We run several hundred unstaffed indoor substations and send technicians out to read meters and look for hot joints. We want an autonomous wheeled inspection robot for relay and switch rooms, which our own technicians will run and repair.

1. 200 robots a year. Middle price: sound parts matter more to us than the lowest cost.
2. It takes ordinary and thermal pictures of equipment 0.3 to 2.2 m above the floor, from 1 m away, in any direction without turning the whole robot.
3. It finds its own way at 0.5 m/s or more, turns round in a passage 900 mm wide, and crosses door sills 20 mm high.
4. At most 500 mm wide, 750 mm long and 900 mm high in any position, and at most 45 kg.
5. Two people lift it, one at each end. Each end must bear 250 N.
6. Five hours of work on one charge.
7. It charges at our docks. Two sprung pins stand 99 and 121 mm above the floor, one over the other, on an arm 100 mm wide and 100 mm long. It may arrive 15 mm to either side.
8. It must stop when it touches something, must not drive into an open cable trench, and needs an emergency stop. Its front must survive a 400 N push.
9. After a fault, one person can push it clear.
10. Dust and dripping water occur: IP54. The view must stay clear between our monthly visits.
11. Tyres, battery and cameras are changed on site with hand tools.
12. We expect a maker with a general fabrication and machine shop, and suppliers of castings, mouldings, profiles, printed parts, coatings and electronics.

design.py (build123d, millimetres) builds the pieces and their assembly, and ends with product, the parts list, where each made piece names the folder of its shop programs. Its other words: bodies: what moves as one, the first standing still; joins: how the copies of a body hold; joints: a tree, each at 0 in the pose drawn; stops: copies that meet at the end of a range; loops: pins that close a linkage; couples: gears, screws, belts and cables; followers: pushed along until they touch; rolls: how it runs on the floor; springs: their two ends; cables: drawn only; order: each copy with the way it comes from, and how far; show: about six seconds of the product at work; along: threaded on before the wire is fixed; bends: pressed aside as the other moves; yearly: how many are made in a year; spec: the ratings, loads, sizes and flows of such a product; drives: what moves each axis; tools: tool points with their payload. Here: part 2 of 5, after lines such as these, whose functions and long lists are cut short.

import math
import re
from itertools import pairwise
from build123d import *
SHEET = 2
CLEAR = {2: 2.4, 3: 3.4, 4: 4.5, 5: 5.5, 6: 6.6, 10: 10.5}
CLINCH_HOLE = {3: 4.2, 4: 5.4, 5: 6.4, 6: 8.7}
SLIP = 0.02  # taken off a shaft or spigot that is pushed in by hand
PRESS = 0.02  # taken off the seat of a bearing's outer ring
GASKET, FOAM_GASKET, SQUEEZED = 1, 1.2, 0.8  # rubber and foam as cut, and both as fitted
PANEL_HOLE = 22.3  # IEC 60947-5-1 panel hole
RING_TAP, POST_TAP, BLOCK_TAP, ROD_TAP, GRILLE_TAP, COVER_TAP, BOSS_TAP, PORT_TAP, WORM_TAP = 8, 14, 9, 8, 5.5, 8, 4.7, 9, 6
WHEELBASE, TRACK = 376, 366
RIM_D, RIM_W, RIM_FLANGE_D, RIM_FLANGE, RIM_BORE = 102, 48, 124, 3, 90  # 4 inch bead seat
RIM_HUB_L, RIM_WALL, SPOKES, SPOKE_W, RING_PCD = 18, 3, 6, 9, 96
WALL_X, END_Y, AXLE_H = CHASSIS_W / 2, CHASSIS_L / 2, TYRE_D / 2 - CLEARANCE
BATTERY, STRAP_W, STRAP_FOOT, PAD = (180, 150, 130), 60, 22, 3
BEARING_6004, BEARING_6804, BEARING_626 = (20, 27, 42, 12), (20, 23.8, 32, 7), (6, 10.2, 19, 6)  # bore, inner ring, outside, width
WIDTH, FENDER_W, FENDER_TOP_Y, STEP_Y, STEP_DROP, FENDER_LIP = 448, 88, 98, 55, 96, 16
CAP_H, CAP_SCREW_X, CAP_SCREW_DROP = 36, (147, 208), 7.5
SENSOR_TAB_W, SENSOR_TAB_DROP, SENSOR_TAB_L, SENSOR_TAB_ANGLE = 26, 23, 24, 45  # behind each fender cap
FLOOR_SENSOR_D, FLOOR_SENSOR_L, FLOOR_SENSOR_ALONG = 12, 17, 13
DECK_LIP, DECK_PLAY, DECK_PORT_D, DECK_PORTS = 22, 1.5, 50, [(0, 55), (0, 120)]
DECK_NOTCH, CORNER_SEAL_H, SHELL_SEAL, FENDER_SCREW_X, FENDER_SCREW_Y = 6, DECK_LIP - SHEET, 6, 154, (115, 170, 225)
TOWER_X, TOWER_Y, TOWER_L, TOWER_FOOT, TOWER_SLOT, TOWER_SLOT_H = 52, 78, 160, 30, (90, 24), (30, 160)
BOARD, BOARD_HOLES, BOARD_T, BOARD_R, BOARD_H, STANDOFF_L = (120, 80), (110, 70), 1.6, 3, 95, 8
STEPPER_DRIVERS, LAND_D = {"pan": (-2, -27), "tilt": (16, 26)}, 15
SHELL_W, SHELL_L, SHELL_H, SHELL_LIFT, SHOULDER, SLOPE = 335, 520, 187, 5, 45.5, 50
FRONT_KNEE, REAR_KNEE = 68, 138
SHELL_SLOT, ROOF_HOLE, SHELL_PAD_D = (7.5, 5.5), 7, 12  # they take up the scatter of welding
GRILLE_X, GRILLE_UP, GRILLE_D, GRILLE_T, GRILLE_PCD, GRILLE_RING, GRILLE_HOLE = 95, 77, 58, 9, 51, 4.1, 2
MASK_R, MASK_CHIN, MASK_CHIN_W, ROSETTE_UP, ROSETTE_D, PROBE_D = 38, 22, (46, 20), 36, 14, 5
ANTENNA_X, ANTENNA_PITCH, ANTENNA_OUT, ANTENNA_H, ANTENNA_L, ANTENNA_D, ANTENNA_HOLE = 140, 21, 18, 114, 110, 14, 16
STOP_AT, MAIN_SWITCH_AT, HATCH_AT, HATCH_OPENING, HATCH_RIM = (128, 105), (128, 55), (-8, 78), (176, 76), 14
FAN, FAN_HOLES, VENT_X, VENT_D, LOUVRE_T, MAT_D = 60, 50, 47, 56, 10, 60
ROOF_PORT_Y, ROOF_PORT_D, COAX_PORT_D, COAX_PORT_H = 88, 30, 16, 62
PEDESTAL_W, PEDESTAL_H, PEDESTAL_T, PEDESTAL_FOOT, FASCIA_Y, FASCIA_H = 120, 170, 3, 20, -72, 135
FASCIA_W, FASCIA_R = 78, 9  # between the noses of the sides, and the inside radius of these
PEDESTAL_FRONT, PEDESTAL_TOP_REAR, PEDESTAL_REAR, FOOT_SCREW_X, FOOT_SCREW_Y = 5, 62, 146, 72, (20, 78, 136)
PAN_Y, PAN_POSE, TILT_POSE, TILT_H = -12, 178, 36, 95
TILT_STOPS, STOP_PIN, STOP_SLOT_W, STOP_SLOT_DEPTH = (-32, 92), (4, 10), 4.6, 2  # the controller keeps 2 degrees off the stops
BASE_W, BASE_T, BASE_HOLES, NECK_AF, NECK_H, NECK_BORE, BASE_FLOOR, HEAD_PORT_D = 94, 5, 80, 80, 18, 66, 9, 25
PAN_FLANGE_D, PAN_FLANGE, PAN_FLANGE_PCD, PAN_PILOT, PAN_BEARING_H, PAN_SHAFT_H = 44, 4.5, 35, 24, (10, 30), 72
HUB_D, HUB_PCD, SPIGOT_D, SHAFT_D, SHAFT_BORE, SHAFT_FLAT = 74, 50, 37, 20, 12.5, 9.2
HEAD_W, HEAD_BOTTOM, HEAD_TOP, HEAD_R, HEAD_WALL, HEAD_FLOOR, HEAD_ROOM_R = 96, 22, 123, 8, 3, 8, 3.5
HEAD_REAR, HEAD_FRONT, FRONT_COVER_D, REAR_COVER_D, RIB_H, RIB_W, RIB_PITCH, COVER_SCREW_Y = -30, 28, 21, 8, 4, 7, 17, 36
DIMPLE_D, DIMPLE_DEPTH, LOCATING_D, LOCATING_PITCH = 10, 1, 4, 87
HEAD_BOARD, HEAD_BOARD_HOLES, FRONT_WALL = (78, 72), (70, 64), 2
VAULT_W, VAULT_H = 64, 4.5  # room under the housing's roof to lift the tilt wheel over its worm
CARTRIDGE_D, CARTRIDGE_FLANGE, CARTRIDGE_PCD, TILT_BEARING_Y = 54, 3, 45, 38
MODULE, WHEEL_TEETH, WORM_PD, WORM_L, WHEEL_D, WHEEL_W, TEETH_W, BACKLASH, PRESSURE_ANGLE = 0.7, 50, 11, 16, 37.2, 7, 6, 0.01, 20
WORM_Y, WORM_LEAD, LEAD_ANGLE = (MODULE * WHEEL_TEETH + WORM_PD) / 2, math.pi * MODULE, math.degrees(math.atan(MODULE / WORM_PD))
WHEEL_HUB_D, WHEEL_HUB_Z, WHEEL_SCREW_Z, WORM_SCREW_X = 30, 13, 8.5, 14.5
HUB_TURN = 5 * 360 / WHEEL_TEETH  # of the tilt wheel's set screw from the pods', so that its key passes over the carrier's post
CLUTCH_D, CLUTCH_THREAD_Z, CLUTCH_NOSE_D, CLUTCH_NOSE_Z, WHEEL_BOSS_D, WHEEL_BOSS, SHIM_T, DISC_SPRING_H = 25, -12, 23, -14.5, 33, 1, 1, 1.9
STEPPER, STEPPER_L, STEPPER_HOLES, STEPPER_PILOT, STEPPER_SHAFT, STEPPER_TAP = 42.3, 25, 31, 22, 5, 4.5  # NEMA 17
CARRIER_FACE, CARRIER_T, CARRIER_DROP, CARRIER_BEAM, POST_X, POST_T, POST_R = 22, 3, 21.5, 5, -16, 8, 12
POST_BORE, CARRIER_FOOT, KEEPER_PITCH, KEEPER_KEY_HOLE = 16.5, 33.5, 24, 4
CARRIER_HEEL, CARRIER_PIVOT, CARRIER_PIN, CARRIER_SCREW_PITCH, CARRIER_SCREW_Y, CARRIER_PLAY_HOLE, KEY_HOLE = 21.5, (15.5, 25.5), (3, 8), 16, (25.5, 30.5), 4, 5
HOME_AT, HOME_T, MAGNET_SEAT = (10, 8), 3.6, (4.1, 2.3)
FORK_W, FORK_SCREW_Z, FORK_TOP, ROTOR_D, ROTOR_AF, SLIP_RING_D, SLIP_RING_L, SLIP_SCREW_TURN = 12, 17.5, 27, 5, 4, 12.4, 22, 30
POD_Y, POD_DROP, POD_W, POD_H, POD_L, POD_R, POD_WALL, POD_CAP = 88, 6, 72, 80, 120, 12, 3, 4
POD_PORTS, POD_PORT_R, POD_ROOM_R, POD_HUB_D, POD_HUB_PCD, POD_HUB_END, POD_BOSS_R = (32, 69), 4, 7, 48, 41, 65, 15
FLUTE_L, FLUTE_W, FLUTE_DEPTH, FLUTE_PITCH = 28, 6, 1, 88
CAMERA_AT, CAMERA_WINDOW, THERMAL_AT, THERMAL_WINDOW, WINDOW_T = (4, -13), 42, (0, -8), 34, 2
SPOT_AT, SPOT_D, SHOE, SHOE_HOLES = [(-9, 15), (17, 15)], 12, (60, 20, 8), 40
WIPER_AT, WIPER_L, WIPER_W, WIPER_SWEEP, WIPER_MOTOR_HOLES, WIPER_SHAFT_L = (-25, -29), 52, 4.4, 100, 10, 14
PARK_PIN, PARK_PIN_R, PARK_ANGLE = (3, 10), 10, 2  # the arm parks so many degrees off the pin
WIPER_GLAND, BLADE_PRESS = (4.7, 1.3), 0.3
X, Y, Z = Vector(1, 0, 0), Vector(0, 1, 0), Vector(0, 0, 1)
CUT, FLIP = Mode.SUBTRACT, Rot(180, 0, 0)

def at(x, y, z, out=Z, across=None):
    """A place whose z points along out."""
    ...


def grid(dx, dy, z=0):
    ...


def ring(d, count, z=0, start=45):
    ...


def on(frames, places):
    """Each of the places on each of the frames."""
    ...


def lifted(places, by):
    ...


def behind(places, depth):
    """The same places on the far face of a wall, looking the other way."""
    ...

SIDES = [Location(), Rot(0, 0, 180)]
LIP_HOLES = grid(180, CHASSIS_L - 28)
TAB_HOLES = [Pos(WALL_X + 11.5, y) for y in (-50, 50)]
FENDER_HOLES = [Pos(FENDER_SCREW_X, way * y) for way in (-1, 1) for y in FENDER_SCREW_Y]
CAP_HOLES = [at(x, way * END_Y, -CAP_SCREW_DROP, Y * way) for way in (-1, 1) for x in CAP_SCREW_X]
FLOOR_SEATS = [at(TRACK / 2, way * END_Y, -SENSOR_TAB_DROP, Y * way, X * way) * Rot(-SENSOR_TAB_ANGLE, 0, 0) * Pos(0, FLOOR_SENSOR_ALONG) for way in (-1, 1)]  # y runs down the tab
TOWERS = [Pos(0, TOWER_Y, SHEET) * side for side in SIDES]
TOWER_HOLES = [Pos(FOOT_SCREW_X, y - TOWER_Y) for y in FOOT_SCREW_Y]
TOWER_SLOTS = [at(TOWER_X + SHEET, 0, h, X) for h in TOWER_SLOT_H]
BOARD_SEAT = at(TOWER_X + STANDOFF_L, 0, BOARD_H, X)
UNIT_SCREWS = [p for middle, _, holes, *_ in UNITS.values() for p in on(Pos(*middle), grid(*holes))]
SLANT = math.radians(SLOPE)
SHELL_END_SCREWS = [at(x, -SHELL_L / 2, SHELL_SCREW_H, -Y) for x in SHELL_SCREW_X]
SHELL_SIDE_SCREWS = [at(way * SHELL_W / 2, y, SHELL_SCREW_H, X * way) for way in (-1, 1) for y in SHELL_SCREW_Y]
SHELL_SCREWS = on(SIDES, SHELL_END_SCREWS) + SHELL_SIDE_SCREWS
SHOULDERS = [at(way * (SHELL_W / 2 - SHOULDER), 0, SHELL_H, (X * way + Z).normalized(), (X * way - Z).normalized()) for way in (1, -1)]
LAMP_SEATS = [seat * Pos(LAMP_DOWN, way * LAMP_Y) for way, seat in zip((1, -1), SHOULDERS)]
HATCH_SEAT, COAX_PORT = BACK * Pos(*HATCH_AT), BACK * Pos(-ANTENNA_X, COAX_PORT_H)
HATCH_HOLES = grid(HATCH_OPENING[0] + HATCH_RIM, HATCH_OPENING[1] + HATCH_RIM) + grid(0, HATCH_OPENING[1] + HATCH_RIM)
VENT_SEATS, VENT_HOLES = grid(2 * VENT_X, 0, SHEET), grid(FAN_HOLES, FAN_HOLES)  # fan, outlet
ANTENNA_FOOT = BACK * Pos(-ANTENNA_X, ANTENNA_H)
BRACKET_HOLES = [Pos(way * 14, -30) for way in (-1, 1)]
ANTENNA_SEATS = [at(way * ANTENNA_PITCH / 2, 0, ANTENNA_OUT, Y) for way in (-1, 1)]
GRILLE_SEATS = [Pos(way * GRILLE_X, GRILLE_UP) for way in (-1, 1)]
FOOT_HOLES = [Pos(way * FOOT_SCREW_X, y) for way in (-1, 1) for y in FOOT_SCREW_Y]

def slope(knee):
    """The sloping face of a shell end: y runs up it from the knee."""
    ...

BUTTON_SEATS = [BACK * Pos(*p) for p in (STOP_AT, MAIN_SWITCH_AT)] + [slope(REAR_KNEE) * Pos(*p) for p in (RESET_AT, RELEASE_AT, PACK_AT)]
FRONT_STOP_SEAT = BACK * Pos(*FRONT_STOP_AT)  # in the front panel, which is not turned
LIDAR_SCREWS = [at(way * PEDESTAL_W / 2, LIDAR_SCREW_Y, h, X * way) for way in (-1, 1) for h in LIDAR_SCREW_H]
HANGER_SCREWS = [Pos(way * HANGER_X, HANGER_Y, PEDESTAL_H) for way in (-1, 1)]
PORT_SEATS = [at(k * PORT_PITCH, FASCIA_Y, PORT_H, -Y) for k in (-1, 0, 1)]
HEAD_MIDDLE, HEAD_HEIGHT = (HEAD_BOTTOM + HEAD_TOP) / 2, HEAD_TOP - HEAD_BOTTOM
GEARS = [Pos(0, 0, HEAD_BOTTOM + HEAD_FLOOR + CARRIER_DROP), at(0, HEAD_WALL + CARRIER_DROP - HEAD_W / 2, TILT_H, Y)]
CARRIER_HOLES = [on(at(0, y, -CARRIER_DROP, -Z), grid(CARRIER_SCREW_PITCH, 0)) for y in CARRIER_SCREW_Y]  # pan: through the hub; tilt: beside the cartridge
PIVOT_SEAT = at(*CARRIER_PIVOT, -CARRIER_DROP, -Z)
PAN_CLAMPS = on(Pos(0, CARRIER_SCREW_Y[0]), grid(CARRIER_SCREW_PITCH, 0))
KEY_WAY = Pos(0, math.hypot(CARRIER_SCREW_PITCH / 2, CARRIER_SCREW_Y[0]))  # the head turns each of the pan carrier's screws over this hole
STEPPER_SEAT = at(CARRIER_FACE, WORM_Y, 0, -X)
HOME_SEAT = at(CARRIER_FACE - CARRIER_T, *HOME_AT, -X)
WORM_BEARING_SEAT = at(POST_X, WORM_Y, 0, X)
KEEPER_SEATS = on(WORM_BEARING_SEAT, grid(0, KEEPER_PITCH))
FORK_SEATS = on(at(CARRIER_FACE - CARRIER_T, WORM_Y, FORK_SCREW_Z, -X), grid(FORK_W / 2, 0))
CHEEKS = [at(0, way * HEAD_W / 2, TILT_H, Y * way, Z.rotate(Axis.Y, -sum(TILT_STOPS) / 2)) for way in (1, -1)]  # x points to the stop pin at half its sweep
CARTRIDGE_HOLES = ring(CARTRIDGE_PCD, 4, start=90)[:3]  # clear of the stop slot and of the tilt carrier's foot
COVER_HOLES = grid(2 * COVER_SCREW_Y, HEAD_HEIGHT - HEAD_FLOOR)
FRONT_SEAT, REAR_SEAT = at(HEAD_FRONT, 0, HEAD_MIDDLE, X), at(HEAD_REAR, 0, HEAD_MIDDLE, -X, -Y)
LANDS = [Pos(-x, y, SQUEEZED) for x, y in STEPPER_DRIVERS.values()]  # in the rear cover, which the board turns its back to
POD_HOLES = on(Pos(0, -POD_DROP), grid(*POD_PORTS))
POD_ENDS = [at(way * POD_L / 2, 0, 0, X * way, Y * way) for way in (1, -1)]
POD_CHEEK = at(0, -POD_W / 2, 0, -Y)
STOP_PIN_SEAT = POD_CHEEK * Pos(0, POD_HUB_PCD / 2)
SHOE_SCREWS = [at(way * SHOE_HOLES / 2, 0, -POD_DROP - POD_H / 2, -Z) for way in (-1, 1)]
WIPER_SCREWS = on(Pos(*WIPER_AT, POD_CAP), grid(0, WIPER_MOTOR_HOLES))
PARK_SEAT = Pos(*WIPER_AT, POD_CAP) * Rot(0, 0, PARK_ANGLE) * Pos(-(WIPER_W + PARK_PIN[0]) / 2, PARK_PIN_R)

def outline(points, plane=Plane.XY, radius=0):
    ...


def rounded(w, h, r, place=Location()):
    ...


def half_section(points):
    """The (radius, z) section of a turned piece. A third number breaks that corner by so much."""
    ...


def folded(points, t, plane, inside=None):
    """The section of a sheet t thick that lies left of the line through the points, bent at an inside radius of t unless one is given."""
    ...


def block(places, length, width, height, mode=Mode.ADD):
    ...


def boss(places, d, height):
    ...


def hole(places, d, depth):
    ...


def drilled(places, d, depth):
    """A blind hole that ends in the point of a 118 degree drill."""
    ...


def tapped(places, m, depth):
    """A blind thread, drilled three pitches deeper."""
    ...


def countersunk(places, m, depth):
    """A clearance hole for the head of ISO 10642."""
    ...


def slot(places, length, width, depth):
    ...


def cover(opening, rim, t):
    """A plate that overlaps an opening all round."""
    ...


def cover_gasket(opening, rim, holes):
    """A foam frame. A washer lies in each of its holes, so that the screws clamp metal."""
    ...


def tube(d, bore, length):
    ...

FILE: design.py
def make_rim_ring():
    """The loose flange that holds the tyre on."""
    with BuildPart() as flange:
        with BuildSketch():
            Circle(RIM_FLANGE_D / 2)
            Circle(RIM_BORE / 2 - 2, mode=CUT)
        extrude(amount=-RIM_FLANGE)
        hole(ring(RING_PCD, SPOKES, 0, 0), CLEAR[3], RIM_FLANGE)
    return flange.part


# ---------------------------------------------------------------- deck
TOWER_H = SHELL_LIFT + SHELL_H - 2 * SHEET
DECK_X, DECK_Y = SHELL_W / 2 - SHEET - DECK_PLAY, SHELL_L / 2 - SHEET - DECK_PLAY


def make_deck():
    """A tray, bedded on the chassis with sealant. The shell drops over its lips, whose rubber pads centre it, and stands on the towers."""
    x, y = DECK_X, DECK_Y
    with BuildPart() as deck:
        extrude(folded([(-x, DECK_LIP), (-x, 0), (x, 0), (x, DECK_LIP)], SHEET, Plane.XZ), y - DECK_NOTCH, both=True)
        extrude(folded([(-y, DECK_LIP), (-y, 0), (y, 0), (y, DECK_LIP)], SHEET, Plane.YZ), x - DECK_NOTCH, both=True)
        hole(on(Pos(0, 0, SHELL_LIFT), lifted(SHELL_SCREWS, -SHEET - DECK_PLAY)), CLINCH_HOLE[4], SHEET)
        hole(lifted(LIP_HOLES + on(SIDES, TAB_HOLES), SHEET), CLEAR[5], SHEET)
        hole(lifted(on(SIDES, FENDER_HOLES), SHEET) + on(TOWERS, TOWER_HOLES), CLEAR[4], SHEET)
        hole(lifted(UNIT_SCREWS, SHEET), CLINCH_HOLE[4], SHEET)
        hole([Pos(*p, SHEET) for p in DECK_PORTS], DECK_PORT_D, SHEET)
    return deck.part


def make_corner_seal():
    """Foam that stops the notch between two lips of the deck; the origin is where their outer faces would meet."""
    squeeze = 1.5
    inner, lip, notch, shell = -2 * DECK_NOTCH, squeeze / 4 - SHEET, -DECK_NOTCH - squeeze, DECK_PLAY + squeeze
    with BuildPart() as seal:
        extrude(outline([(inner, inner), (lip, inner), (lip, notch), (shell, notch), (shell, shell), (notch, shell), (notch, lip), (inner, lip)], radius=0.5), CORNER_SEAL_H)
    return seal.part


def make_fender():
    """A tab of each lip aims a floor sensor down its wheel's track, from under the cap."""
    def opposite(path):
        return [(-y, z) for y, z in reversed(path)]

    half, lean = [(END_Y, -FENDER_LIP), (END_Y, 0), (FENDER_TOP_Y, 0), (STEP_Y, -STEP_DROP)], math.radians(SENSOR_TAB_ANGLE)
    tab = [(END_Y - SENSOR_TAB_L * math.sin(lean), -SENSOR_TAB_DROP - SENSOR_TAB_L * math.cos(lean)), (END_Y, -SENSOR_TAB_DROP), half[0]]
    with BuildPart() as fender:
        extrude(folded(half + opposite(half), SHEET, Plane.YZ.offset(WIDTH / 2)), FENDER_W, dir=-X)
        for path in (tab, opposite(tab)):
            extrude(folded(path, SHEET, Plane.YZ.offset(TRACK / 2)), SENSOR_TAB_W / 2, both=True)
        hole(FLOOR_SEATS, FLOOR_SENSOR_D + 0.3, SHEET)
        hole(FENDER_HOLES, CLINCH_HOLE[4], SHEET)
        hole(CAP_HOLES, CLINCH_HOLE[3], SHEET)
    return fender.part


CAP_W, CAP_X = WIDTH / 2 - WALL_X - 1, (WIDTH / 2 + WALL_X + 1) / 2


def make_fender_cap():
    with BuildPart() as cap:
        extrude(rounded(CAP_W, CAP_H, 1, Pos(0, -CAP_H / 2)), SHEET / 2, both=True)
        hole([Pos(x - CAP_X, -CAP_SCREW_DROP, SHEET / 2) for x in CAP_SCREW_X], CLEAR[3], SHEET)
    return cap.part


def make_tower_wall():
    """Carries the pedestal through the roof, and a circuit board on its web."""
    toe = TOWER_X + TOWER_FOOT
    with BuildPart() as wall:
        extrude(folded([(toe, TOWER_H), (TOWER_X, TOWER_H), (TOWER_X, 0), (toe, 0)], SHEET, Plane.XZ), TOWER_L / 2, both=True)
        hole(lifted(TOWER_HOLES, SHEET) + lifted(TOWER_HOLES, TOWER_H), CLINCH_HOLE[4], SHEET)
        hole(on(BOARD_SEAT, grid(*BOARD_HOLES, SHEET - STANDOFF_L)), CLINCH_HOLE[3], SHEET)
        slot(TOWER_SLOTS, *TOWER_SLOT, SHEET)
    return wall.part


def board(size, holes):
    with BuildPart() as pcb:
        extrude(rounded(*size, BOARD_R), BOARD_T)
        hole(grid(*holes, BOARD_T), 3.2, BOARD_T)
    return pcb.part


def make_power_board():
    return board(BOARD, BOARD_HOLES)


def make_base_controller():
    return board(BOARD, BOARD_HOLES)


def make_head_controller():
    return board(HEAD_BOARD, HEAD_BOARD_HOLES)


# ---------------------------------------------------------------- shell
# Hood and ends meet at their inner edges; the open corner outside is welded and ground flush.
MITRE = SHEET * math.tan(math.pi / 8)
ROOF_INSIDE, EAVE_INSIDE = SHELL_H - SHEET, SHELL_H - SHOULDER - MITRE


def end_inside(knee, h):
    """How far from the middle the inner face of a shell end lies at height h."""
    return SHELL_L / 2 - SHEET - max(0, h - knee + SHEET * math.tan(SLANT / 2)) / math.tan(SLANT)


def make_shell_hood():
    half, roof = SHELL_W / 2, SHELL_W / 2 - SHOULDER
    with BuildPart() as hood:
        path = [(half, 0), (half, SHELL_H - SHOULDER), (roof, SHELL_H), (-roof, SHELL_H), (-half, SHELL_H - SHOULDER), (-half, 0)]
        extrude(folded(path, SHEET, Plane.XZ), SHELL_L / 2 - SHEET, both=True)
        for way, knee in ((-1, FRONT_KNEE), (1, REAR_KNEE)):
            far, eave, top = way * SHELL_L, way * end_inside(knee, EAVE_INSIDE + MITRE), way * end_inside(knee, ROOF_INSIDE)
            bend, low = way * end_inside(knee, 0), knee - 2 * MITRE - 1
            extrude(outline([(bend, low), (eave, EAVE_INSIDE - MITRE), (eave, SHELL_H), (far, SHELL_H), (far, low)], Plane.YZ), half, both=True, mode=CUT)
            for turn, seat in zip((1, -1), SHOULDERS):
                up, down = 2 * MITRE, SHOULDER * math.sqrt(2) - 2 * MITRE
                extrude(outline([(down, turn * eave), (up, turn * top), (-10, turn * top), (-10, turn * far), (down, turn * far)], Plane(seat)), 8, both=True, mode=CUT)
            block(Pos(0, top + way * 100, SHELL_H - 5), 2 * roof - 4, 200, 5, CUT)
        slot(SHELL_SIDE_SCREWS, *SHELL_SLOT, SHEET)
        hole(LAMP_SEATS, PANEL_HOLE, SHEET)
        hole(lifted(FOOT_HOLES, SHELL_H), ROOF_HOLE, SHEET)
        hole(Pos(0, ROOF_PORT_Y, SHELL_H), ROOF_PORT_D + 0.3, SHEET)
    return hood.part


def shell_end(knee):
    """A shell end with its shoulders cut off, facing -y."""
    def up(h):
        return (h - knee + SHEET * math.cos(SLANT)) / math.sin(SLANT)

    half, top, eave = SHELL_W / 2, up(ROOF_INSIDE), max(up(EAVE_INSIDE - SHEET), 4)
    extrude(folded([(top * math.cos(SLANT) - SHELL_L / 2, knee + top * math.sin(SLANT)), (-SHELL_L / 2, knee), (-SHELL_L / 2, 0)], SHEET, Plane.YZ), half, both=True)
    for way in (-1, 1):
        extrude(outline([(way * half, eave), (way * half, top), (way * (half - SHOULDER - MITRE), top)], Plane(slope(knee))), SHEET, both=True, mode=CUT)
    slot(SHELL_END_SCREWS, *SHELL_SLOT, SHEET)


def make_shell_front():
    wide, narrow = MASK_CHIN_W
    cheek = GRILLE_UP - MASK_R
    with BuildPart() as front:
        shell_end(FRONT_KNEE)
        hole(FRONT_STOP_SEAT, PANEL_HOLE, SHEET)
        with BuildSketch(Plane(slope(FRONT_KNEE))) as mask:
            with Locations((0, GRILLE_UP)):
                SlotCenterToCenter(2 * GRILLE_X, 2 * MASK_R)
            Polygon((-wide, cheek), (-narrow, MASK_CHIN), (narrow, MASK_CHIN), (wide, cheek), align=None)
            fillet(mask.vertices().filter_by(lambda v: abs(v.X) < wide + 1), 25)
        extrude(amount=-SHEET, mode=CUT)
    return front.part


def make_shell_rear():
    with BuildPart() as rear:
        shell_end(REAR_KNEE)
        hole(BUTTON_SEATS, PANEL_HOLE, SHEET)
        extrude(rounded(*HATCH_OPENING, HATCH_RIM, HATCH_SEAT), -SHEET, mode=CUT)
        hole(on(ANTENNA_FOOT, BRACKET_HOLES) + on(HATCH_SEAT, HATCH_HOLES), CLINCH_HOLE[4], SHEET)
        hole(COAX_PORT, COAX_PORT_D, SHEET)
    return rear.part


def make_rear_hatch():
    """Carries the fan and the outlet, and opens the way to the boards and their plugs."""
    with BuildPart() as hatch:
        cover(HATCH_OPENING, HATCH_RIM, SHEET)
        hole(lifted(HATCH_HOLES, SHEET) + on(VENT_SEATS[0], VENT_HOLES), CLEAR[4], SHEET)
        hole(on(VENT_SEATS[1], VENT_HOLES), CLINCH_HOLE[4], SHEET)
        hole(VENT_SEATS, VENT_D, SHEET)
    return hatch.part


def make_hatch_gasket():
    return cover_gasket(HATCH_OPENING, HATCH_RIM, HATCH_HOLES)


def make_filter_mat():
    """Open-cell foam."""
    with BuildPart() as mat:
        boss(Location(), MAT_D - 0.4, PAD)
    return mat.part


def make_face_panel():
    """The floor of the mask-shaped recess."""
    with BuildPart() as panel:
        extrude(rounded(2 * (GRILLE_X + MASK_R + 9), 112, 30, Pos(0, GRILLE_UP - 9)), -SHEET)
        hole(GRILLE_SEATS, GRILLE_PCD - 8, SHEET)
        hole(on(GRILLE_SEATS, ring(GRILLE_PCD, 4)), CLEAR[3], SHEET)
        hole(Pos(0, GRILLE_UP), PROBE_D + 0.2, SHEET)
        hole(Pos(0, ROSETTE_UP), ROSETTE_D - 1.8, SHEET)
    return panel.part


GRILLE_PATTERN = [Location()] + [p for k in range(1, 6) for p in ring(2 * k * GRILLE_RING, 6 * k, start=0)]


def make_grille():
    room = GRILLE_PCD / 2 - 3.5
    with BuildPart() as grille:
        revolve(half_section([(room, 0), (GRILLE_D / 2, 0), (GRILLE_D / 2, GRILLE_T, 1.5), (0, GRILLE_T), (0, GRILLE_T - 2), (room, GRILLE_T - 2)]), Axis.Z)
        hole(lifted(GRILLE_PATTERN, GRILLE_T), GRILLE_HOLE, 2)
        tapped(behind(ring(GRILLE_PCD, 4), 0), 3, GRILLE_TAP)
    return grille.part


ROSETTE_HOLES = [Pos(0, 0, 3), *ring(7, 6, 3, 0)]


def make_microphone_rosette():
    with BuildPart() as rosette:
        revolve(half_section([(0, 3), (ROSETTE_D / 2, 3, 0.6), (ROSETTE_D / 2, 0), (ROSETTE_D / 2 - 1, 0), (ROSETTE_D / 2 - 1, -5, 0.3), (5, -5), (5, 1), (0, 1)]), Axis.Z)
        hole(ROSETTE_HOLES, 1.5, 2)
    return rosette.part


def make_antenna_bracket():
    with BuildPart() as bracket:
        extrude(folded([(-40, 0), (0, 0), (0, ANTENNA_OUT + 13)], SHEET, Plane.YZ), 24, both=True)
        hole(ANTENNA_SEATS, ANTENNA_HOLE + 0.2, SHEET)
        hole(lifted(BRACKET_HOLES, SHEET), CLEAR[4], SHEET)
    return bracket.part


# ---------------------------------------------------------------- pedestal
def make_pedestal_left():
    """Its nose is bent round to the fascia."""
    half, t = PEDESTAL_W / 2, PEDESTAL_T
    nose = FASCIA_Y + FASCIA_R + 2 * t
    with BuildPart() as side:
        shape = [(PEDESTAL_FRONT, 2 * t), (PEDESTAL_REAR, 2 * t), (PEDESTAL_TOP_REAR, PEDESTAL_H), (nose, PEDESTAL_H), (nose, FASCIA_H), (PEDESTAL_FRONT, FASCIA_H)]
        with BuildSketch(Plane.YZ.offset(half)) as wall:
            Polygon(*shape, align=None)
            fillet(wall.vertices().group_by(Axis.Y)[-1].sort_by(Axis.X)[-1], 2 * t)
        extrude(amount=-t)
        extrude(folded([(FASCIA_W / 2, FASCIA_Y), (half, FASCIA_Y), (half, nose)], t, Plane.XY.offset(FASCIA_H), FASCIA_R), PEDESTAL_H - FASCIA_H, dir=Z)
        extrude(folded([(half - t, 2 * t + 1), (half - t, 0), (half + PEDESTAL_FOOT, 0)], t, Plane.XZ.offset(-PEDESTAL_FRONT)), PEDESTAL_REAR - PEDESTAL_FRONT, dir=Y)
        fillet(side.edges().filter_by(Axis.Z).group_by(Axis.X)[-1], 4)
        hole(lifted(FOOT_HOLES, t), CLEAR[4], t)
        hole(LIDAR_SCREWS, CLEAR[5], t)
    return side.part


def make_pedestal_right():
    left = make_pedestal_left()
    with BuildPart() as side:
        mirror(left, Plane.YZ)
    return side.part


def make_pedestal_top():
    """Fascia, top and sloping back in one strip. The reliefs beside the fascia are welded shut."""
    t = PEDESTAL_T
    width, front = PEDESTAL_W - 2 * t, FASCIA_Y + t
    with BuildPart() as top:
        extrude(folded([(PEDESTAL_REAR, 2 * t), (PEDESTAL_TOP_REAR, PEDESTAL_H), (0, PEDESTAL_H)], t, Plane.YZ), width / 2, both=True)
        with BuildSketch(Plane.XY.offset(PEDESTAL_H)) as plan:
            Rectangle(width, -front, align=(Align.CENTER, Align.MAX))
            fillet(plan.vertices().group_by(Axis.Y)[0], FASCIA_R)
        extrude(amount=-t)
        block(Pos(0, front, PEDESTAL_H - t), FASCIA_W + 2 * t, 2 * t, t, CUT)
        extrude(folded([(0, PEDESTAL_H), (FASCIA_Y, PEDESTAL_H), (FASCIA_Y, FASCIA_H)], t, Plane.YZ), FASCIA_W / 2, both=True)
        hole(Pos(0, PAN_Y, PEDESTAL_H), HEAD_PORT_D, PEDESTAL_T)
        hole(Pos(0, PAN_Y, PEDESTAL_H) * KEY_WAY, KEY_HOLE + 1, PEDESTAL_T)
        hole(on(Pos(0, PAN_Y), grid(BASE_HOLES, BASE_HOLES, PEDESTAL_H)), CLINCH_HOLE[5], PEDESTAL_T)
        hole(HANGER_SCREWS, CLEAR[3], PEDESTAL_T)
        hole(PORT_SEATS, 16.5, PEDESTAL_T)
    return top.part


# ---------------------------------------------------------------- pan and tilt
def make_pan_base():
    with BuildPart() as base:
        extrude(rounded(BASE_W, BASE_W, 7), BASE_T)
        with BuildSketch() as neck:
            RegularPolygon(NECK_AF / 2, 8, major_radius=False, rotation=22.5)
            fillet(neck.vertices(), 5)
        extrude(amount=NECK_H)
        hole(grid(BASE_HOLES, BASE_HOLES, BASE_T), CLEAR[5], BASE_T)
        hole(grid(LOCATING_PITCH, 0, BASE_T), LOCATING_D, BASE_T)
        hole(Pos(0, 0, NECK_H), NECK_BORE, NECK_H - BASE_FLOOR)
        chamfer(base.edges().filter_by(GeomType.CIRCLE).filter_by(lambda e: abs(e.radius - NECK_BORE / 2) < 0.01).sort_by(Axis.Z)[-1], 0.8)
        hole(Pos(0, 0, BASE_FLOOR), PAN_PILOT, BASE_FLOOR)
        hole(FLIP, PAN_FLANGE_D + 1, PAN_FLANGE)
        hole(ring(PAN_FLANGE_PCD, 4, BASE_FLOOR), 3, BASE_FLOOR)
        hole(lifted(KEY_WAY, BASE_FLOOR), KEY_HOLE, BASE_FLOOR)
    return base.part


WHEEL_H = HEAD_BOTTOM + HEAD_FLOOR + CARRIER_DROP
PAN_NUT_H, PAN_FLAT_H = WHEEL_H + WHEEL_HUB_Z, WHEEL_H + WHEEL_SCREW_Z - 0.5
SLIP_SCREW = Rot(0, 0, SLIP_SCREW_TURN) * at(0, 0, WHEEL_SCREW_Z, X)  # holds the slip ring; its key passes through the clutch hub


def make_pan_shaft():
    r, bore, pilot = SHAFT_D / 2, SHAFT_BORE / 2, (PAN_PILOT - SLIP) / 2
    with BuildPart() as shaft:
        revolve(half_section([(bore, 0.5, 0.8), (PAN_FLANGE_D / 2, 0.5, 0.3), (PAN_FLANGE_D / 2, PAN_FLANGE), (pilot, PAN_FLANGE), (pilot, PAN_BEARING_H[0], 0.4), (r - SLIP / 2, PAN_BEARING_H[0]),
                              (r - SLIP / 2, PAN_NUT_H - 2.5), (r - 0.8, PAN_NUT_H - 2.5), (r - 0.8, PAN_NUT_H - 0.5), (r, PAN_NUT_H - 0.5), (r, PAN_SHAFT_H, 0.7), (bore, PAN_SHAFT_H, 0.3)]), Axis.Z)
        countersunk(behind(ring(PAN_FLANGE_PCD, 4, 0.5), 0), 3, PAN_FLANGE)
        block(Pos(SHAFT_FLAT + 2, 0, PAN_FLAT_H - 3), 4, SHAFT_D, 6, CUT)
        hole(lifted(Pos(0, 0, WHEEL_H) * SLIP_SCREW, r), 3, r)
    return shaft.part


HUB_SEAL_H, HUB_SCREW_H = 14, 17


def make_pan_hub():
    seat, body, groove = (BEARING_6804[2] - PRESS) / 2, NECK_BORE / 2 - 0.15, NECK_BORE / 2 - 1.7
    low, high = PAN_BEARING_H
    top = high + BEARING_6804[3]
    with BuildPart() as hub:
        revolve(half_section([(seat, low, 0.4), (body, low, 0.5), (body, HUB_SEAL_H - 1.3), (groove, HUB_SEAL_H - 1.3), (groove, HUB_SEAL_H + 1.3), (body, HUB_SEAL_H + 1.3), (body, NECK_H + 1),
                              (HUB_D / 2, NECK_H + 1, 0.4), (HUB_D / 2, HEAD_BOTTOM, 0.4), ((SPIGOT_D - SLIP) / 2, HEAD_BOTTOM), ((SPIGOT_D - SLIP) / 2, top, 0.5), (seat, top, 0.4),
                              (seat, high), (seat - 2, high), (seat - 2, low + BEARING_6804[3]), (seat, low + BEARING_6804[3])]), Axis.Z)
        hole(ring(HUB_PCD, 4, HEAD_BOTTOM), CLEAR[3], HEAD_HEIGHT)
        hole(lifted(PAN_CLAMPS, HEAD_BOTTOM), CARRIER_PLAY_HOLE, HEAD_BOTTOM)
        hole(lifted(ring(HUB_PCD, 4) + PAN_CLAMPS, HUB_SCREW_H), 6.5, HUB_SCREW_H)
    return hub.part


def make_pan_sleeve():
    """Between the bearings. Its collar keeps it within 0.3 of the axis until the shaft comes."""
    bore, ends, collar, length = SHAFT_D / 2 + 0.1, BEARING_6804[1] / 2, BEARING_6804[2] / 2 - 2.3, PAN_BEARING_H[1] - PAN_BEARING_H[0] - BEARING_6804[3]
    with BuildPart() as sleeve:
        revolve(half_section([(bore, 0, 0.6), (ends, 0), (ends, length / 2 - 2), (collar, length / 2 - 2, 0.4), (collar, length / 2 + 2, 0.4), (ends, length / 2 + 2), (ends, length), (bore, length, 0.6)]), Axis.Z)
    return sleeve.part


def make_slip_ring_fork():
    """Slides over the flats of the slip ring's rotor, under its lead, and turns it with the head without guiding it."""
    wall, half = CARRIER_FACE - CARRIER_T, FORK_W / 2
    with BuildPart() as fork:
        extrude(folded([(wall, FORK_SCREW_Z - 4), (wall, FORK_TOP), (wall - 7, FORK_TOP)], SHEET, Plane.XZ.offset(-WORM_Y)), half, both=True)
        with BuildSketch(Plane.XY.offset(FORK_TOP)):
            Polygon((wall - 7, WORM_Y + half), (4, WORM_Y + half), (-half, 4), (-half, -half), (4, -half), (4, half), (wall - 7, WORM_Y - half), align=None)
            with Locations((ROTOR_D - 1, 0)):
                SlotOverall(3 * ROTOR_D, ROTOR_AF + 0.3, mode=CUT)
        extrude(amount=-SHEET)
        hole(lifted(FORK_SEATS, SHEET), CLEAR[2], SHEET)
    return fork.part


def head_room(place):
    return rounded(HEAD_W - 2 * HEAD_WALL, HEAD_HEIGHT - 2 * HEAD_FLOOR, HEAD_ROOM_R, place)


def housing_section(place):
    """The extruded section, with its vault."""
    with BuildSketch(Plane(place)) as section:
        RectangleRounded(HEAD_W, HEAD_HEIGHT, HEAD_R)
        add(head_room(Location()), mode=CUT)
        with Locations((0, VAULT_H)):
            RectangleRounded(VAULT_W, HEAD_HEIGHT - 2 * HEAD_FLOOR, HEAD_ROOM_R, mode=CUT)
    return section.sketch


def make_head_housing():
    """A length of extruded tube, open at front and rear."""
    with BuildPart() as housing:
        extrude(housing_section(FRONT_SEAT), HEAD_REAR - HEAD_FRONT)
        hole(at(0, 0, HEAD_BOTTOM, -Z), SPIGOT_D, HEAD_FLOOR)
        hole(Pos(0, 0, HEAD_TOP), DIMPLE_D, DIMPLE_DEPTH)
        hole(ring(HUB_PCD, 4, HEAD_BOTTOM + HEAD_FLOOR), 3, HEAD_FLOOR)
        hole(CHEEKS, SPIGOT_D, HEAD_WALL + HEAD_ROOM_R)
        hole(on(CHEEKS, CARTRIDGE_HOLES), 3, HEAD_WALL)
        for gear, clamps, wall in zip(GEARS, CARRIER_HOLES, (HEAD_FLOOR, HEAD_WALL)):
            hole(on(gear, lifted(clamps, wall)), CARRIER_PLAY_HOLE, wall)
            hole(on(gear, lifted(PIVOT_SEAT, wall)), CARRIER_PIN[0] + SLIP, wall)
        tapped(on([FRONT_SEAT, REAR_SEAT], COVER_HOLES), 3, COVER_TAP)
    return housing.part

def make_head_gasket():
    with BuildPart() as gasket:
        extrude(rounded(HEAD_W, HEAD_HEIGHT, HEAD_R), GASKET)
        extrude(head_room(Location()), GASKET, mode=CUT)
        hole(lifted(COVER_HOLES, GASKET), CLEAR[3], GASKET)
    return gasket.part


def make_head_front():
    """The cover over both steppers."""
    with BuildPart() as cover:
        extrude(rounded(HEAD_W, HEAD_HEIGHT, HEAD_R), FRONT_COVER_D)
        extrude(head_room(Location()), FRONT_COVER_D - FRONT_WALL, mode=CUT)
        countersunk(lifted(COVER_HOLES, FRONT_COVER_D), 3, FRONT_COVER_D)
    return cover.part


def make_head_rear():
    """The ribbed cover that carries the head controller. A land behind each stepper driver takes its heat through a gap pad."""
    with BuildPart() as cover:
        extrude(rounded(HEAD_W, HEAD_HEIGHT, HEAD_R), REAR_COVER_D)
        block([Pos(RIB_PITCH * (k - 1.5), 0, REAR_COVER_D) for k in range(4)], RIB_W, HEAD_HEIGHT, RIB_H)
        extrude(head_room(Location()), REAR_COVER_D - HEAD_WALL, mode=CUT)
        boss(grid(*HEAD_BOARD_HOLES), 7, REAR_COVER_D)
        boss(LANDS, LAND_D, REAR_COVER_D - SQUEEZED)
        tapped(behind(grid(*HEAD_BOARD_HOLES), 0), 3, BOSS_TAP)
        countersunk(lifted(COVER_HOLES, REAR_COVER_D), 3, REAR_COVER_D)
    return cover.part


def make_worm_carrier():
    """Swings on a dowel by 0.3 each way at the worm. Two screws clamp it at 0.02 of backlash where the wheel runs tightest, and it is set anew there after wear.
    Its post takes the worm's thrust both ways, on a shoulder and two keeper screws."""
    plate, post = CARRIER_FACE - CARRIER_T, POST_X - POST_T
    inner, outer, eave = WORM_Y - POST_R, WORM_Y + POST_R, POST_R * math.tan(math.pi / 8)
    with BuildPart() as carrier:
        extrude(rounded(42, 2 * CARRIER_DROP, 4.5, STEPPER_SEAT), CARRIER_T)
        with BuildSketch(Plane.YZ.offset(post)) as section:
            Polygon((CARRIER_HEEL, -CARRIER_DROP), (CARRIER_FOOT, -CARRIER_DROP), (outer, eave), (WORM_Y, POST_R + eave), (inner, eave), (inner, -eave), (CARRIER_HEEL, inner - CARRIER_HEEL - eave), align=None)
            fillet(section.vertices().sort_by(Axis.Y)[2:-1], 6.5)
            fillet(section.vertices().sort_by(Axis.Y)[-1], 3.5)
        extrude(amount=plate - post, dir=X)
        block(Pos((POST_X + plate) / 2, WORM_Y, CARRIER_BEAM - CARRIER_DROP), plate - POST_X, STEPPER, STEPPER, CUT)
        hole(STEPPER_SEAT * FLIP, STEPPER_PILOT, CARRIER_T)
        countersunk(on(STEPPER_SEAT, grid(STEPPER_HOLES, STEPPER_HOLES, CARRIER_T)), 3, CARRIER_T)
        hole(WORM_BEARING_SEAT, BEARING_626[2] - PRESS / 2, BEARING_626[3])
        hole(WORM_BEARING_SEAT, POST_BORE, POST_T)
        hole(CARRIER_HOLES[0] + CARRIER_HOLES[1], 3, CARRIER_BEAM)
        hole(PIVOT_SEAT, CARRIER_PIN[0] - PRESS, CARRIER_BEAM)
        hole(KEEPER_SEATS, 3, POST_T)
        hole(lifted(KEEPER_SEATS, CARRIER_FACE - POST_X), KEEPER_KEY_HOLE, CARRIER_T)
        hole([HOME_SEAT, *FORK_SEATS], 2, CARRIER_T)
    return carrier.part


WORM_TIP, WORM_ROOT, WORM_END, WORM_SOCKET = WORM_PD / 2 + MODULE, WORM_PD / 2 - 1.25 * MODULE, 18, 15
FLANK = math.tan(math.radians(PRESSURE_ANGLE))
WORM_NOSE = POST_X - BEARING_626[3] + 0.2  # short of the bearing's face, so that the end screw clamps the inner ring
WORM_JOURNAL_D = BEARING_626[0] + 0.004  # k5
WORM_GAP = WORM_LEAD / 2 + BACKLASH - 2.5 * MODULE * FLANK  # the groove's width at its root


def worm_blank(journal_d=WORM_JOURNAL_D):
    """Along z, which points to the motor."""
    journal, neck, half = journal_d / 2, WORM_ROOT - 0.3, WORM_L / 2
    revolve(half_section([(0, WORM_NOSE), (journal, WORM_NOSE, 0.3), (journal, POST_X), (neck, POST_X), (neck, -half), (WORM_TIP, -half),
                          (WORM_TIP, half), (neck, half), (neck, half + 3.5), (WORM_TIP, half + 3.5), (WORM_TIP, WORM_END, 0.4), (0, WORM_END)]), Axis.Z)
    drilled(Pos(0, 0, WORM_END), STEPPER_SHAFT, WORM_SOCKET + 1)


def make_worm():
    """Single start, right hand; hardened, polished and greased. It is set on its shaft so that the stepper's wave spring preloads the end bearing."""
    start, depth = -4.5 * WORM_LEAD, WORM_TIP - WORM_ROOT + 0.2
    mouth = WORM_GAP / 2 + depth * FLANK
    groove = outline([(WORM_ROOT, start - WORM_GAP / 2), (WORM_ROOT + depth, start - mouth), (WORM_ROOT + depth, start + mouth), (WORM_ROOT, start + WORM_GAP / 2)], Plane.XZ)
    turn = Solid.sweep(groove.face(), Wire([Edge.make_helix(WORM_LEAD, WORM_LEAD, WORM_PD / 2, (0, 0, start))]), is_frenet=True)
    with BuildPart() as worm:
        worm_blank()
        for k in range(9):
            add(Pos(0, 0, k * WORM_LEAD) * turn, mode=CUT)
        hole(at(WORM_TIP, 0, WORM_SCREW_X, X), 3, WORM_TIP)
        tapped(at(0, 0, WORM_NOSE, -Z), 3, WORM_TAP)
    return worm.part


def tooth_gap(z):
    """The gap between two teeth on +x, at height z: what the worm's thread, cut at that height, leaves as it rolls on the wheel's pitch circle."""
    pitch, worm = MODULE * WHEEL_TEETH / 2, WORM_PD / 2
    floor, mouth = math.sqrt((worm + 1.25 * MODULE) ** 2 - z ** 2), worm - 1.5 * MODULE  # from the worm's axis

    def flank_point(side, u):
        r = math.hypot(u, z)
        on_thread = side * (WORM_LEAD / 4 + BACKLASH / 2 - (r - worm) * FLANK) + MODULE / 2 * math.atan2(z, u)
        contact = (u - worm) / (side * FLANK * u / r + MODULE / 2 * z / r ** 2)
        return Vector(WORM_Y - u, contact).rotate(Axis.Z, math.degrees((on_thread - contact) / pitch))

    left, right = ([flank_point(side, u) for u in (floor, (floor + mouth) / 2, mouth)] for side in (-1, 1))
    with BuildSketch(Plane.XY.offset(z)) as gap:
        with BuildLine():
            ThreePointArc(*left)
            ThreePointArc(left[0], (left[0] + right[0]).normalized() * (WORM_Y - floor), right[0])
            ThreePointArc(*right)
            Line(left[-1], right[-1])
        make_face()
    return gap.sketch


WHEEL_BOSS_Z, WHEEL_BORE = -WHEEL_W / 2 - WHEEL_BOSS, CLUTCH_D + SLIP  # it passes over the hub's thread
MAGNET_AT = Rot(0, 0, -HUB_TURN) * at(-WHEEL_HUB_D / 2, 0, WHEEL_SCREW_Z, -X)


def wheel_blank():
    bore, hub, rim, half = WHEEL_BORE / 2, WHEEL_BOSS_D / 2, WHEEL_D / 2, TEETH_W / 2
    revolve(half_section([(bore, WHEEL_BOSS_Z), (hub, WHEEL_BOSS_Z), (hub, -half), (rim, -half), (rim, half), (hub, half), (hub, WHEEL_W / 2), (bore, WHEEL_W / 2)]), Axis.Z)
    Torus(WORM_Y, WORM_PD / 2 - MODULE, mode=CUT)


def make_worm_wheel():
    """Throated: its teeth wrap the worm and bear along lines across their whole width, at 215 MPa under the rated 2 N m and 285 when the clutch slips."""
    with BuildPart() as gap:
        loft([tooth_gap(k * (TEETH_W + 0.6) / 6) for k in range(-3, 4)])
    with BuildPart() as wheel:
        wheel_blank()
        with Locations(*ring(0, WHEEL_TEETH, start=180 / WHEEL_TEETH)):
            add(gap.part, mode=CUT)
    return wheel.part


def make_clutch_hub():
    """Fast on its shaft. Its magnet passes the home switch once a pan turn, and at 15 degrees of tilt below level.
    A disc spring presses the wheel against its shoulder; the nut is set so that the wheel slips at 3.5 N m, which is 200 N on the worm's bearing."""
    bore, hub, seat, nose = SHAFT_D / 2, WHEEL_HUB_D / 2, CLUTCH_D / 2, CLUTCH_NOSE_D / 2
    with BuildPart() as clutch:
        revolve(half_section([(bore, CLUTCH_NOSE_Z, 0.6), (nose, CLUTCH_NOSE_Z), (nose, CLUTCH_THREAD_Z), (seat, CLUTCH_THREAD_Z, 0.7), (seat, WHEEL_W / 2), (hub, WHEEL_W / 2),
                              (hub, WHEEL_HUB_Z, 0.4), (bore, WHEEL_HUB_Z, 0.4)]), Axis.Z)
        hole(at(hub, 0, WHEEL_SCREW_Z, X), 4, 6)
        hole(lifted(SLIP_SCREW, hub), CLEAR[3], hub)
        drilled(MAGNET_AT, *MAGNET_SEAT)
    return clutch.part


STOP_SWEEP = TILT_STOPS[1] - TILT_STOPS[0] - math.degrees((STOP_SLOT_W - STOP_PIN[0]) / (POD_HUB_PCD / 2))


def make_tilt_cartridge():
    """The pod's stop pin runs in its arc slot."""
    seat, spigot, floor = (BEARING_6804[2] - PRESS) / 2, (SPIGOT_D - SLIP) / 2, TILT_BEARING_Y - HEAD_W / 2
    with BuildPart() as cartridge:
        revolve(half_section([(seat - 2, floor - 1.5), (spigot, floor - 1.5, 0.5), (spigot, 0), (CARTRIDGE_D / 2, 0), (CARTRIDGE_D / 2, CARTRIDGE_FLANGE, 0.3),
                              (seat, CARTRIDGE_FLANGE, 0.6), (seat, floor), (seat - 2, floor)]), Axis.Z)
        countersunk(lifted(CARTRIDGE_HOLES, CARTRIDGE_FLANGE), 3, CARTRIDGE_FLANGE)
        with BuildSketch(Plane.XY.offset(CARTRIDGE_FLANGE)):
            with BuildLine(mode=Mode.PRIVATE) as sweep_line:
                CenterArc((0, 0), POD_HUB_PCD / 2, -STOP_SWEEP / 2, STOP_SWEEP)
            SlotArc(sweep_line.edge(), STOP_SLOT_W)
        extrude(amount=-STOP_SLOT_DEPTH, mode=CUT)
    return cartridge.part


POD_SCREW_Y = POD_HUB_END - 3
TILT_FLATS = {-POD_SCREW_Y: 0, HEAD_WALL + CARRIER_DROP - HEAD_W / 2 + WHEEL_SCREW_Z: HUB_TURN, POD_SCREW_Y: 0}  # place along the shaft: angle
WIRE_NOTCH_Z, WIRE_NOTCH_L = -5, 30


def make_tilt_shaft():
    """The notch takes half the tube and its edges are tumbled round: at either stop it is still 10 degrees off the wires."""
    r, bore = (SHAFT_D - SLIP) / 2, SHAFT_BORE / 2
    with BuildPart() as shaft:
        revolve(half_section([(bore, -POD_HUB_END, 0.6), (r, -POD_HUB_END, 0.5), (r, POD_HUB_END, 0.5), (bore, POD_HUB_END, 0.6)]), Axis.Z)
        block([Rot(0, 0, turn) * Pos(SHAFT_FLAT + 2, 0, z - 3) for z, turn in TILT_FLATS.items()], 4, SHAFT_D, 6, CUT)
        block(Pos(SHAFT_D / 2, 0, WIRE_NOTCH_Z), SHAFT_D, SHAFT_D, WIRE_NOTCH_L, CUT)
    return shaft.part


# ---------------------------------------------------------------- pods
POD_INSIDE = POD_Y - POD_W / 2 + POD_WALL
POD_SEAL_Y, POD_GLAND = HEAD_W / 2, 1.35  # a light squeeze, for little drag
HUB_PIN_HOLES = grid(0, POD_HUB_PCD, POD_INSIDE + 4)  # the upper one takes the stop pin


def make_pod_hub():
    """z is the distance from the pan axis."""
    bore, spigot, nose = SHAFT_D / 2, BEARING_6804[2] / 2 - 0.1, TILT_BEARING_Y + BEARING_6804[3]
    groove = BEARING_6804[2] / 2 - POD_GLAND
    with BuildPart() as hub:
        revolve(half_section([(bore, nose, 0.4), (11.9, nose), (11.9, nose + 0.5), (spigot, nose + 0.5, 0.3), (spigot, POD_SEAL_Y - 1), (groove, POD_SEAL_Y - 1), (groove, POD_SEAL_Y + 1), (spigot, POD_SEAL_Y + 1),
                              (spigot, POD_INSIDE), (POD_HUB_D / 2, POD_INSIDE), (POD_HUB_D / 2, POD_INSIDE + 4, 0.3), (POD_BOSS_R, POD_INSIDE + 4),
                              (POD_BOSS_R, POD_HUB_END + 1, 0.3), (bore, POD_HUB_END + 1, 0.4)]), Axis.Z)
        hole(ring(POD_HUB_PCD, 4, POD_INSIDE + 4), 3, 4)
        hole(HUB_PIN_HOLES, STOP_PIN[0] - PRESS, 4)
        hole(at(POD_BOSS_R, 0, POD_SCREW_Y, X), 4, 6)
    return hub.part


def pod_section(place=Location(), port=2.5):
    """The extruded section, with four screw ports."""
    with BuildSketch(Plane(place)) as section:
        with Locations((0, -POD_DROP)):
            RectangleRounded(POD_W, POD_H, POD_R)
            RectangleRounded(POD_W - 2 * POD_WALL, POD_H - 2 * POD_WALL, POD_ROOM_R, mode=CUT)
            with GridLocations(POD_PORTS[0], POD_PORTS[1] + 1, 2, 2):
                RectangleRounded(2 * POD_PORT_R, 2 * POD_PORT_R + 1, 2.5)
        with Locations(*POD_HOLES):
            Circle(port / 2, mode=CUT)
    return section.sketch


def make_pod_tube():
    with BuildPart() as pod:
        extrude(pod_section(POD_ENDS[0]), -POD_L)
        hole(on(POD_ENDS, POD_HOLES), 3, PORT_TAP)
        hole(POD_CHEEK, BEARING_6804[2], POD_WALL)
        countersunk(on(POD_CHEEK, ring(POD_HUB_PCD, 4)), 3, POD_WALL)
        hole(STOP_PIN_SEAT, STOP_PIN[0] + 0.2, POD_WALL)
        slot(on(POD_CHEEK, grid(FLUTE_PITCH, 0)), FLUTE_L, FLUTE_W, FLUTE_DEPTH)
        countersunk(SHOE_SCREWS, 3, POD_WALL)
        hole(at(0, POD_W / 2, 0, Y), 8, POD_WALL)  # M8 x 1 for the vent
    return pod.part


def make_pod_gasket():
    with BuildPart() as gasket:
        extrude(pod_section(port=CLEAR[3]), GASKET)
    return gasket.part


def pod_cap():
    extrude(rounded(POD_W + 1, POD_H + 1, POD_R + 0.5, Pos(0, -POD_DROP)), POD_CAP)
    countersunk(lifted(POD_HOLES, POD_CAP), 3, POD_CAP)


def window_seat(place, d):
    hole(Pos(*place, POD_CAP), d + 0.2, WINDOW_T)
    hole(Pos(*place, POD_CAP), d - 4, POD_CAP)


def wiper_seat():
    hole(Pos(*WIPER_AT, POD_CAP), 3.2, POD_CAP)
    hole(Pos(*WIPER_AT, POD_CAP), *WIPER_GLAND)
    countersunk(WIPER_SCREWS, 2, POD_CAP)
    hole(PARK_SEAT, PARK_PIN[0] - PRESS, POD_CAP)


def make_pod_rear_cap():
    with BuildPart() as cap:
        pod_cap()
    return cap.part


def make_camera_cap():
    with BuildPart() as cap:
        pod_cap()
        window_seat(CAMERA_AT, CAMERA_WINDOW)
        for place in SPOT_AT:
            window_seat(place, SPOT_D)
        wiper_seat()
    return cap.part


def make_thermal_cap():
    with BuildPart() as cap:
        pod_cap()
        window_seat(THERMAL_AT, THERMAL_WINDOW)
        wiper_seat()
    return cap.part


def make_camera_shoe():
    with BuildPart() as shoe:
        block(Location(), *SHOE)
        hole(grid(SHOE_HOLES, 0, SHOE[2]), CLEAR[3], SHOE[2])
    return shoe.part


BLADE, BLADE_AT = (2, 36, 3.5), Pos(0, WIPER_L - 19)


def make_wiper_arm():
    with BuildPart() as arm:
        boss(Pos(0, 0, 0.6), 8, 5.4)
        with BuildSketch(Plane.XY.offset(BLADE[2] - 1)):
            with Locations((0, WIPER_L / 2)):
                SlotOverall(WIPER_L + 2, WIPER_W, rotation=90)
        extrude(amount=3.5)
        block(BLADE_AT, BLADE[0] + 0.1, BLADE[1] + 0.4, BLADE[2], CUT)
        with BuildSketch():  # for a 3 mm D shaft
            Circle(1.6)
            with Locations((2.1, 0)):
                Rectangle(2, 4, mode=CUT)
        extrude(amount=6, mode=CUT)
    return arm.part


# ---------------------------------------------------------------- standard parts
def socket(place, af, depth):
    with BuildSketch(Plane(place)) as key:
        RegularPolygon(af / 2, 6, major_radius=False)
    extrude(key.sketch, -depth, mode=CUT)


def cap_screw(m, length):
    head, af = {2: (3.8, 1.5), 3: (5.5, 2.5), 4: (7, 3), 5: (8.5, 4), 6: (10, 5)}[m]
    with BuildPart() as screw:
        revolve(half_section([(0, -length), (m / 2, -length, 0.12 * m), (m / 2, 0), (head / 2, 0), (head / 2, m, 0.08 * m), (0, m)]), Axis.Z)
        socket(Pos(0, 0, m), af, 0.55 * m)
    return screw.part


def button_screw(m, length):
    head, af = {3: (5.7, 2), 4: (7.6, 2.5), 5: (9.5, 3), 6: (10.5, 4)}[m]
    with BuildPart() as screw:
        with BuildSketch(Plane.XZ):
            with BuildLine():
                Polyline((0.22 * head, 0.55 * m), (0, 0.55 * m), (0, -length), (0.38 * m, -length), (m / 2, 0.12 * m - length), (m / 2, 0), (head / 2, 0), (head / 2, 0.08 * m))
                RadiusArc((0.22 * head, 0.55 * m), (head / 2, 0.08 * m), 0.6 * head)
            make_face()
        revolve(axis=Axis.Z)
        socket(Pos(0, 0, 0.55 * m), af, 0.33 * m)
    return screw.part


def flat_screw(m, length):
    with BuildPart() as screw:
        revolve(half_section([(0, -length), (m / 2, -length, 0.1 * m), (m / 2, -0.62 * m), (1.12 * m, 0), (0, 0)]), Axis.Z)
        socket(Location(), 0.62 * m, 0.44 * m)
    return screw.part


def set_screw(m, length):
    with BuildPart() as screw:
        revolve(half_section([(0, -length), (m / 2, -length, 0.12 * m), (m / 2, 0), (0, 0)]), Axis.Z)
        socket(Location(), m / 2, 0.39 * length)
    return screw.part


def hexagon(af, z, height):
    with BuildSketch(Plane.XY.offset(z)) as flats:
        RegularPolygon(af / 2, 6, major_radius=False, rotation=30)
    extrude(flats.sketch, height)


def nut(m, af, height, collar=0):
    with BuildPart() as part:
        hexagon(af, 0, height)
        if collar:
            revolve(half_section([(0, height), (0.47 * af, height), (0.4 * af, height + collar), (0, height + collar)]), Axis.Z)
        hole(Pos(0, 0, height + collar), m, height + collar)
    return part.part


def clinch_nut(m):
    d, height = {3: (6.3, 1.5), 4: (7.9, 2), 5: (8.7, 2), 6: (11, 4)}[m]
    with BuildPart() as part:
        revolve(half_section([(m / 2, -0.9), (CLINCH_HOLE[m] / 2, -0.9), (CLINCH_HOLE[m] / 2, 0), (d / 2, 0), (d / 2, height), (m / 2, height)]), Axis.Z)
    return part.part


def bearing(sizes):
    """Inner and outer ring."""
    bore, middle, outside, width = sizes
    with BuildPart() as outer:
        revolve(half_section([(middle / 2 + 0.05, 0.3), (outside / 2 - 0.12 * (outside - bore), 0.3), (outside / 2 - 0.12 * (outside - bore), 0), (outside / 2, 0), (outside / 2, width),
                              (outside / 2 - 0.12 * (outside - bore), width), (outside / 2 - 0.12 * (outside - bore), width - 0.3), (middle / 2 + 0.05, width - 0.3)]), Axis.Z)
    return tube(middle, bore, width), outer.part


def o_ring(bore, cord):
    with BuildPart() as part:
        Torus((bore + cord) / 2, cord / 2)
    return part.part


def disc(d, height):
    with BuildPart() as part:
        boss(Location(), d, height)
    return part.part


def parallel_key(width, length):
    with BuildPart() as key:
        with BuildSketch():
            SlotOverall(length, width)
        extrude(amount=width)
    return key.part


def spun(points):
    with BuildPart() as part:
        revolve(half_section(points), Axis.Z)
    return part.part


def dowel(d, length):
    return spun([(0, 0), (d / 2, 0, 0.1 * d), (d / 2, length, 0.1 * d), (0, length)])


def grommet(d):
    """For a hole of that diameter in 2 mm sheet whose face is z = 0."""
    r = d / 2
    return spun([(r - 2.5, -SHEET - 1.5), (r + 1, -SHEET - 1.5, 0.6), (r + 1, -SHEET), (r, -SHEET), (r, 0), (r + 2, 0), (r + 2, 1.5, 0.6), (r - 2.5, 1.5)])


def cable_entry(d, leads):
    """A split grommet: it is laid round leads whose plugs have passed the bare hole."""
    with BuildPart() as entry:
        add(grommet(d))
        boss(Pos(0, 0, -SHEET), d - 4, SHEET)
        for x, y, size in leads:
            hole(Pos(x, y), size + 0.1, SHEET)
    return entry.part
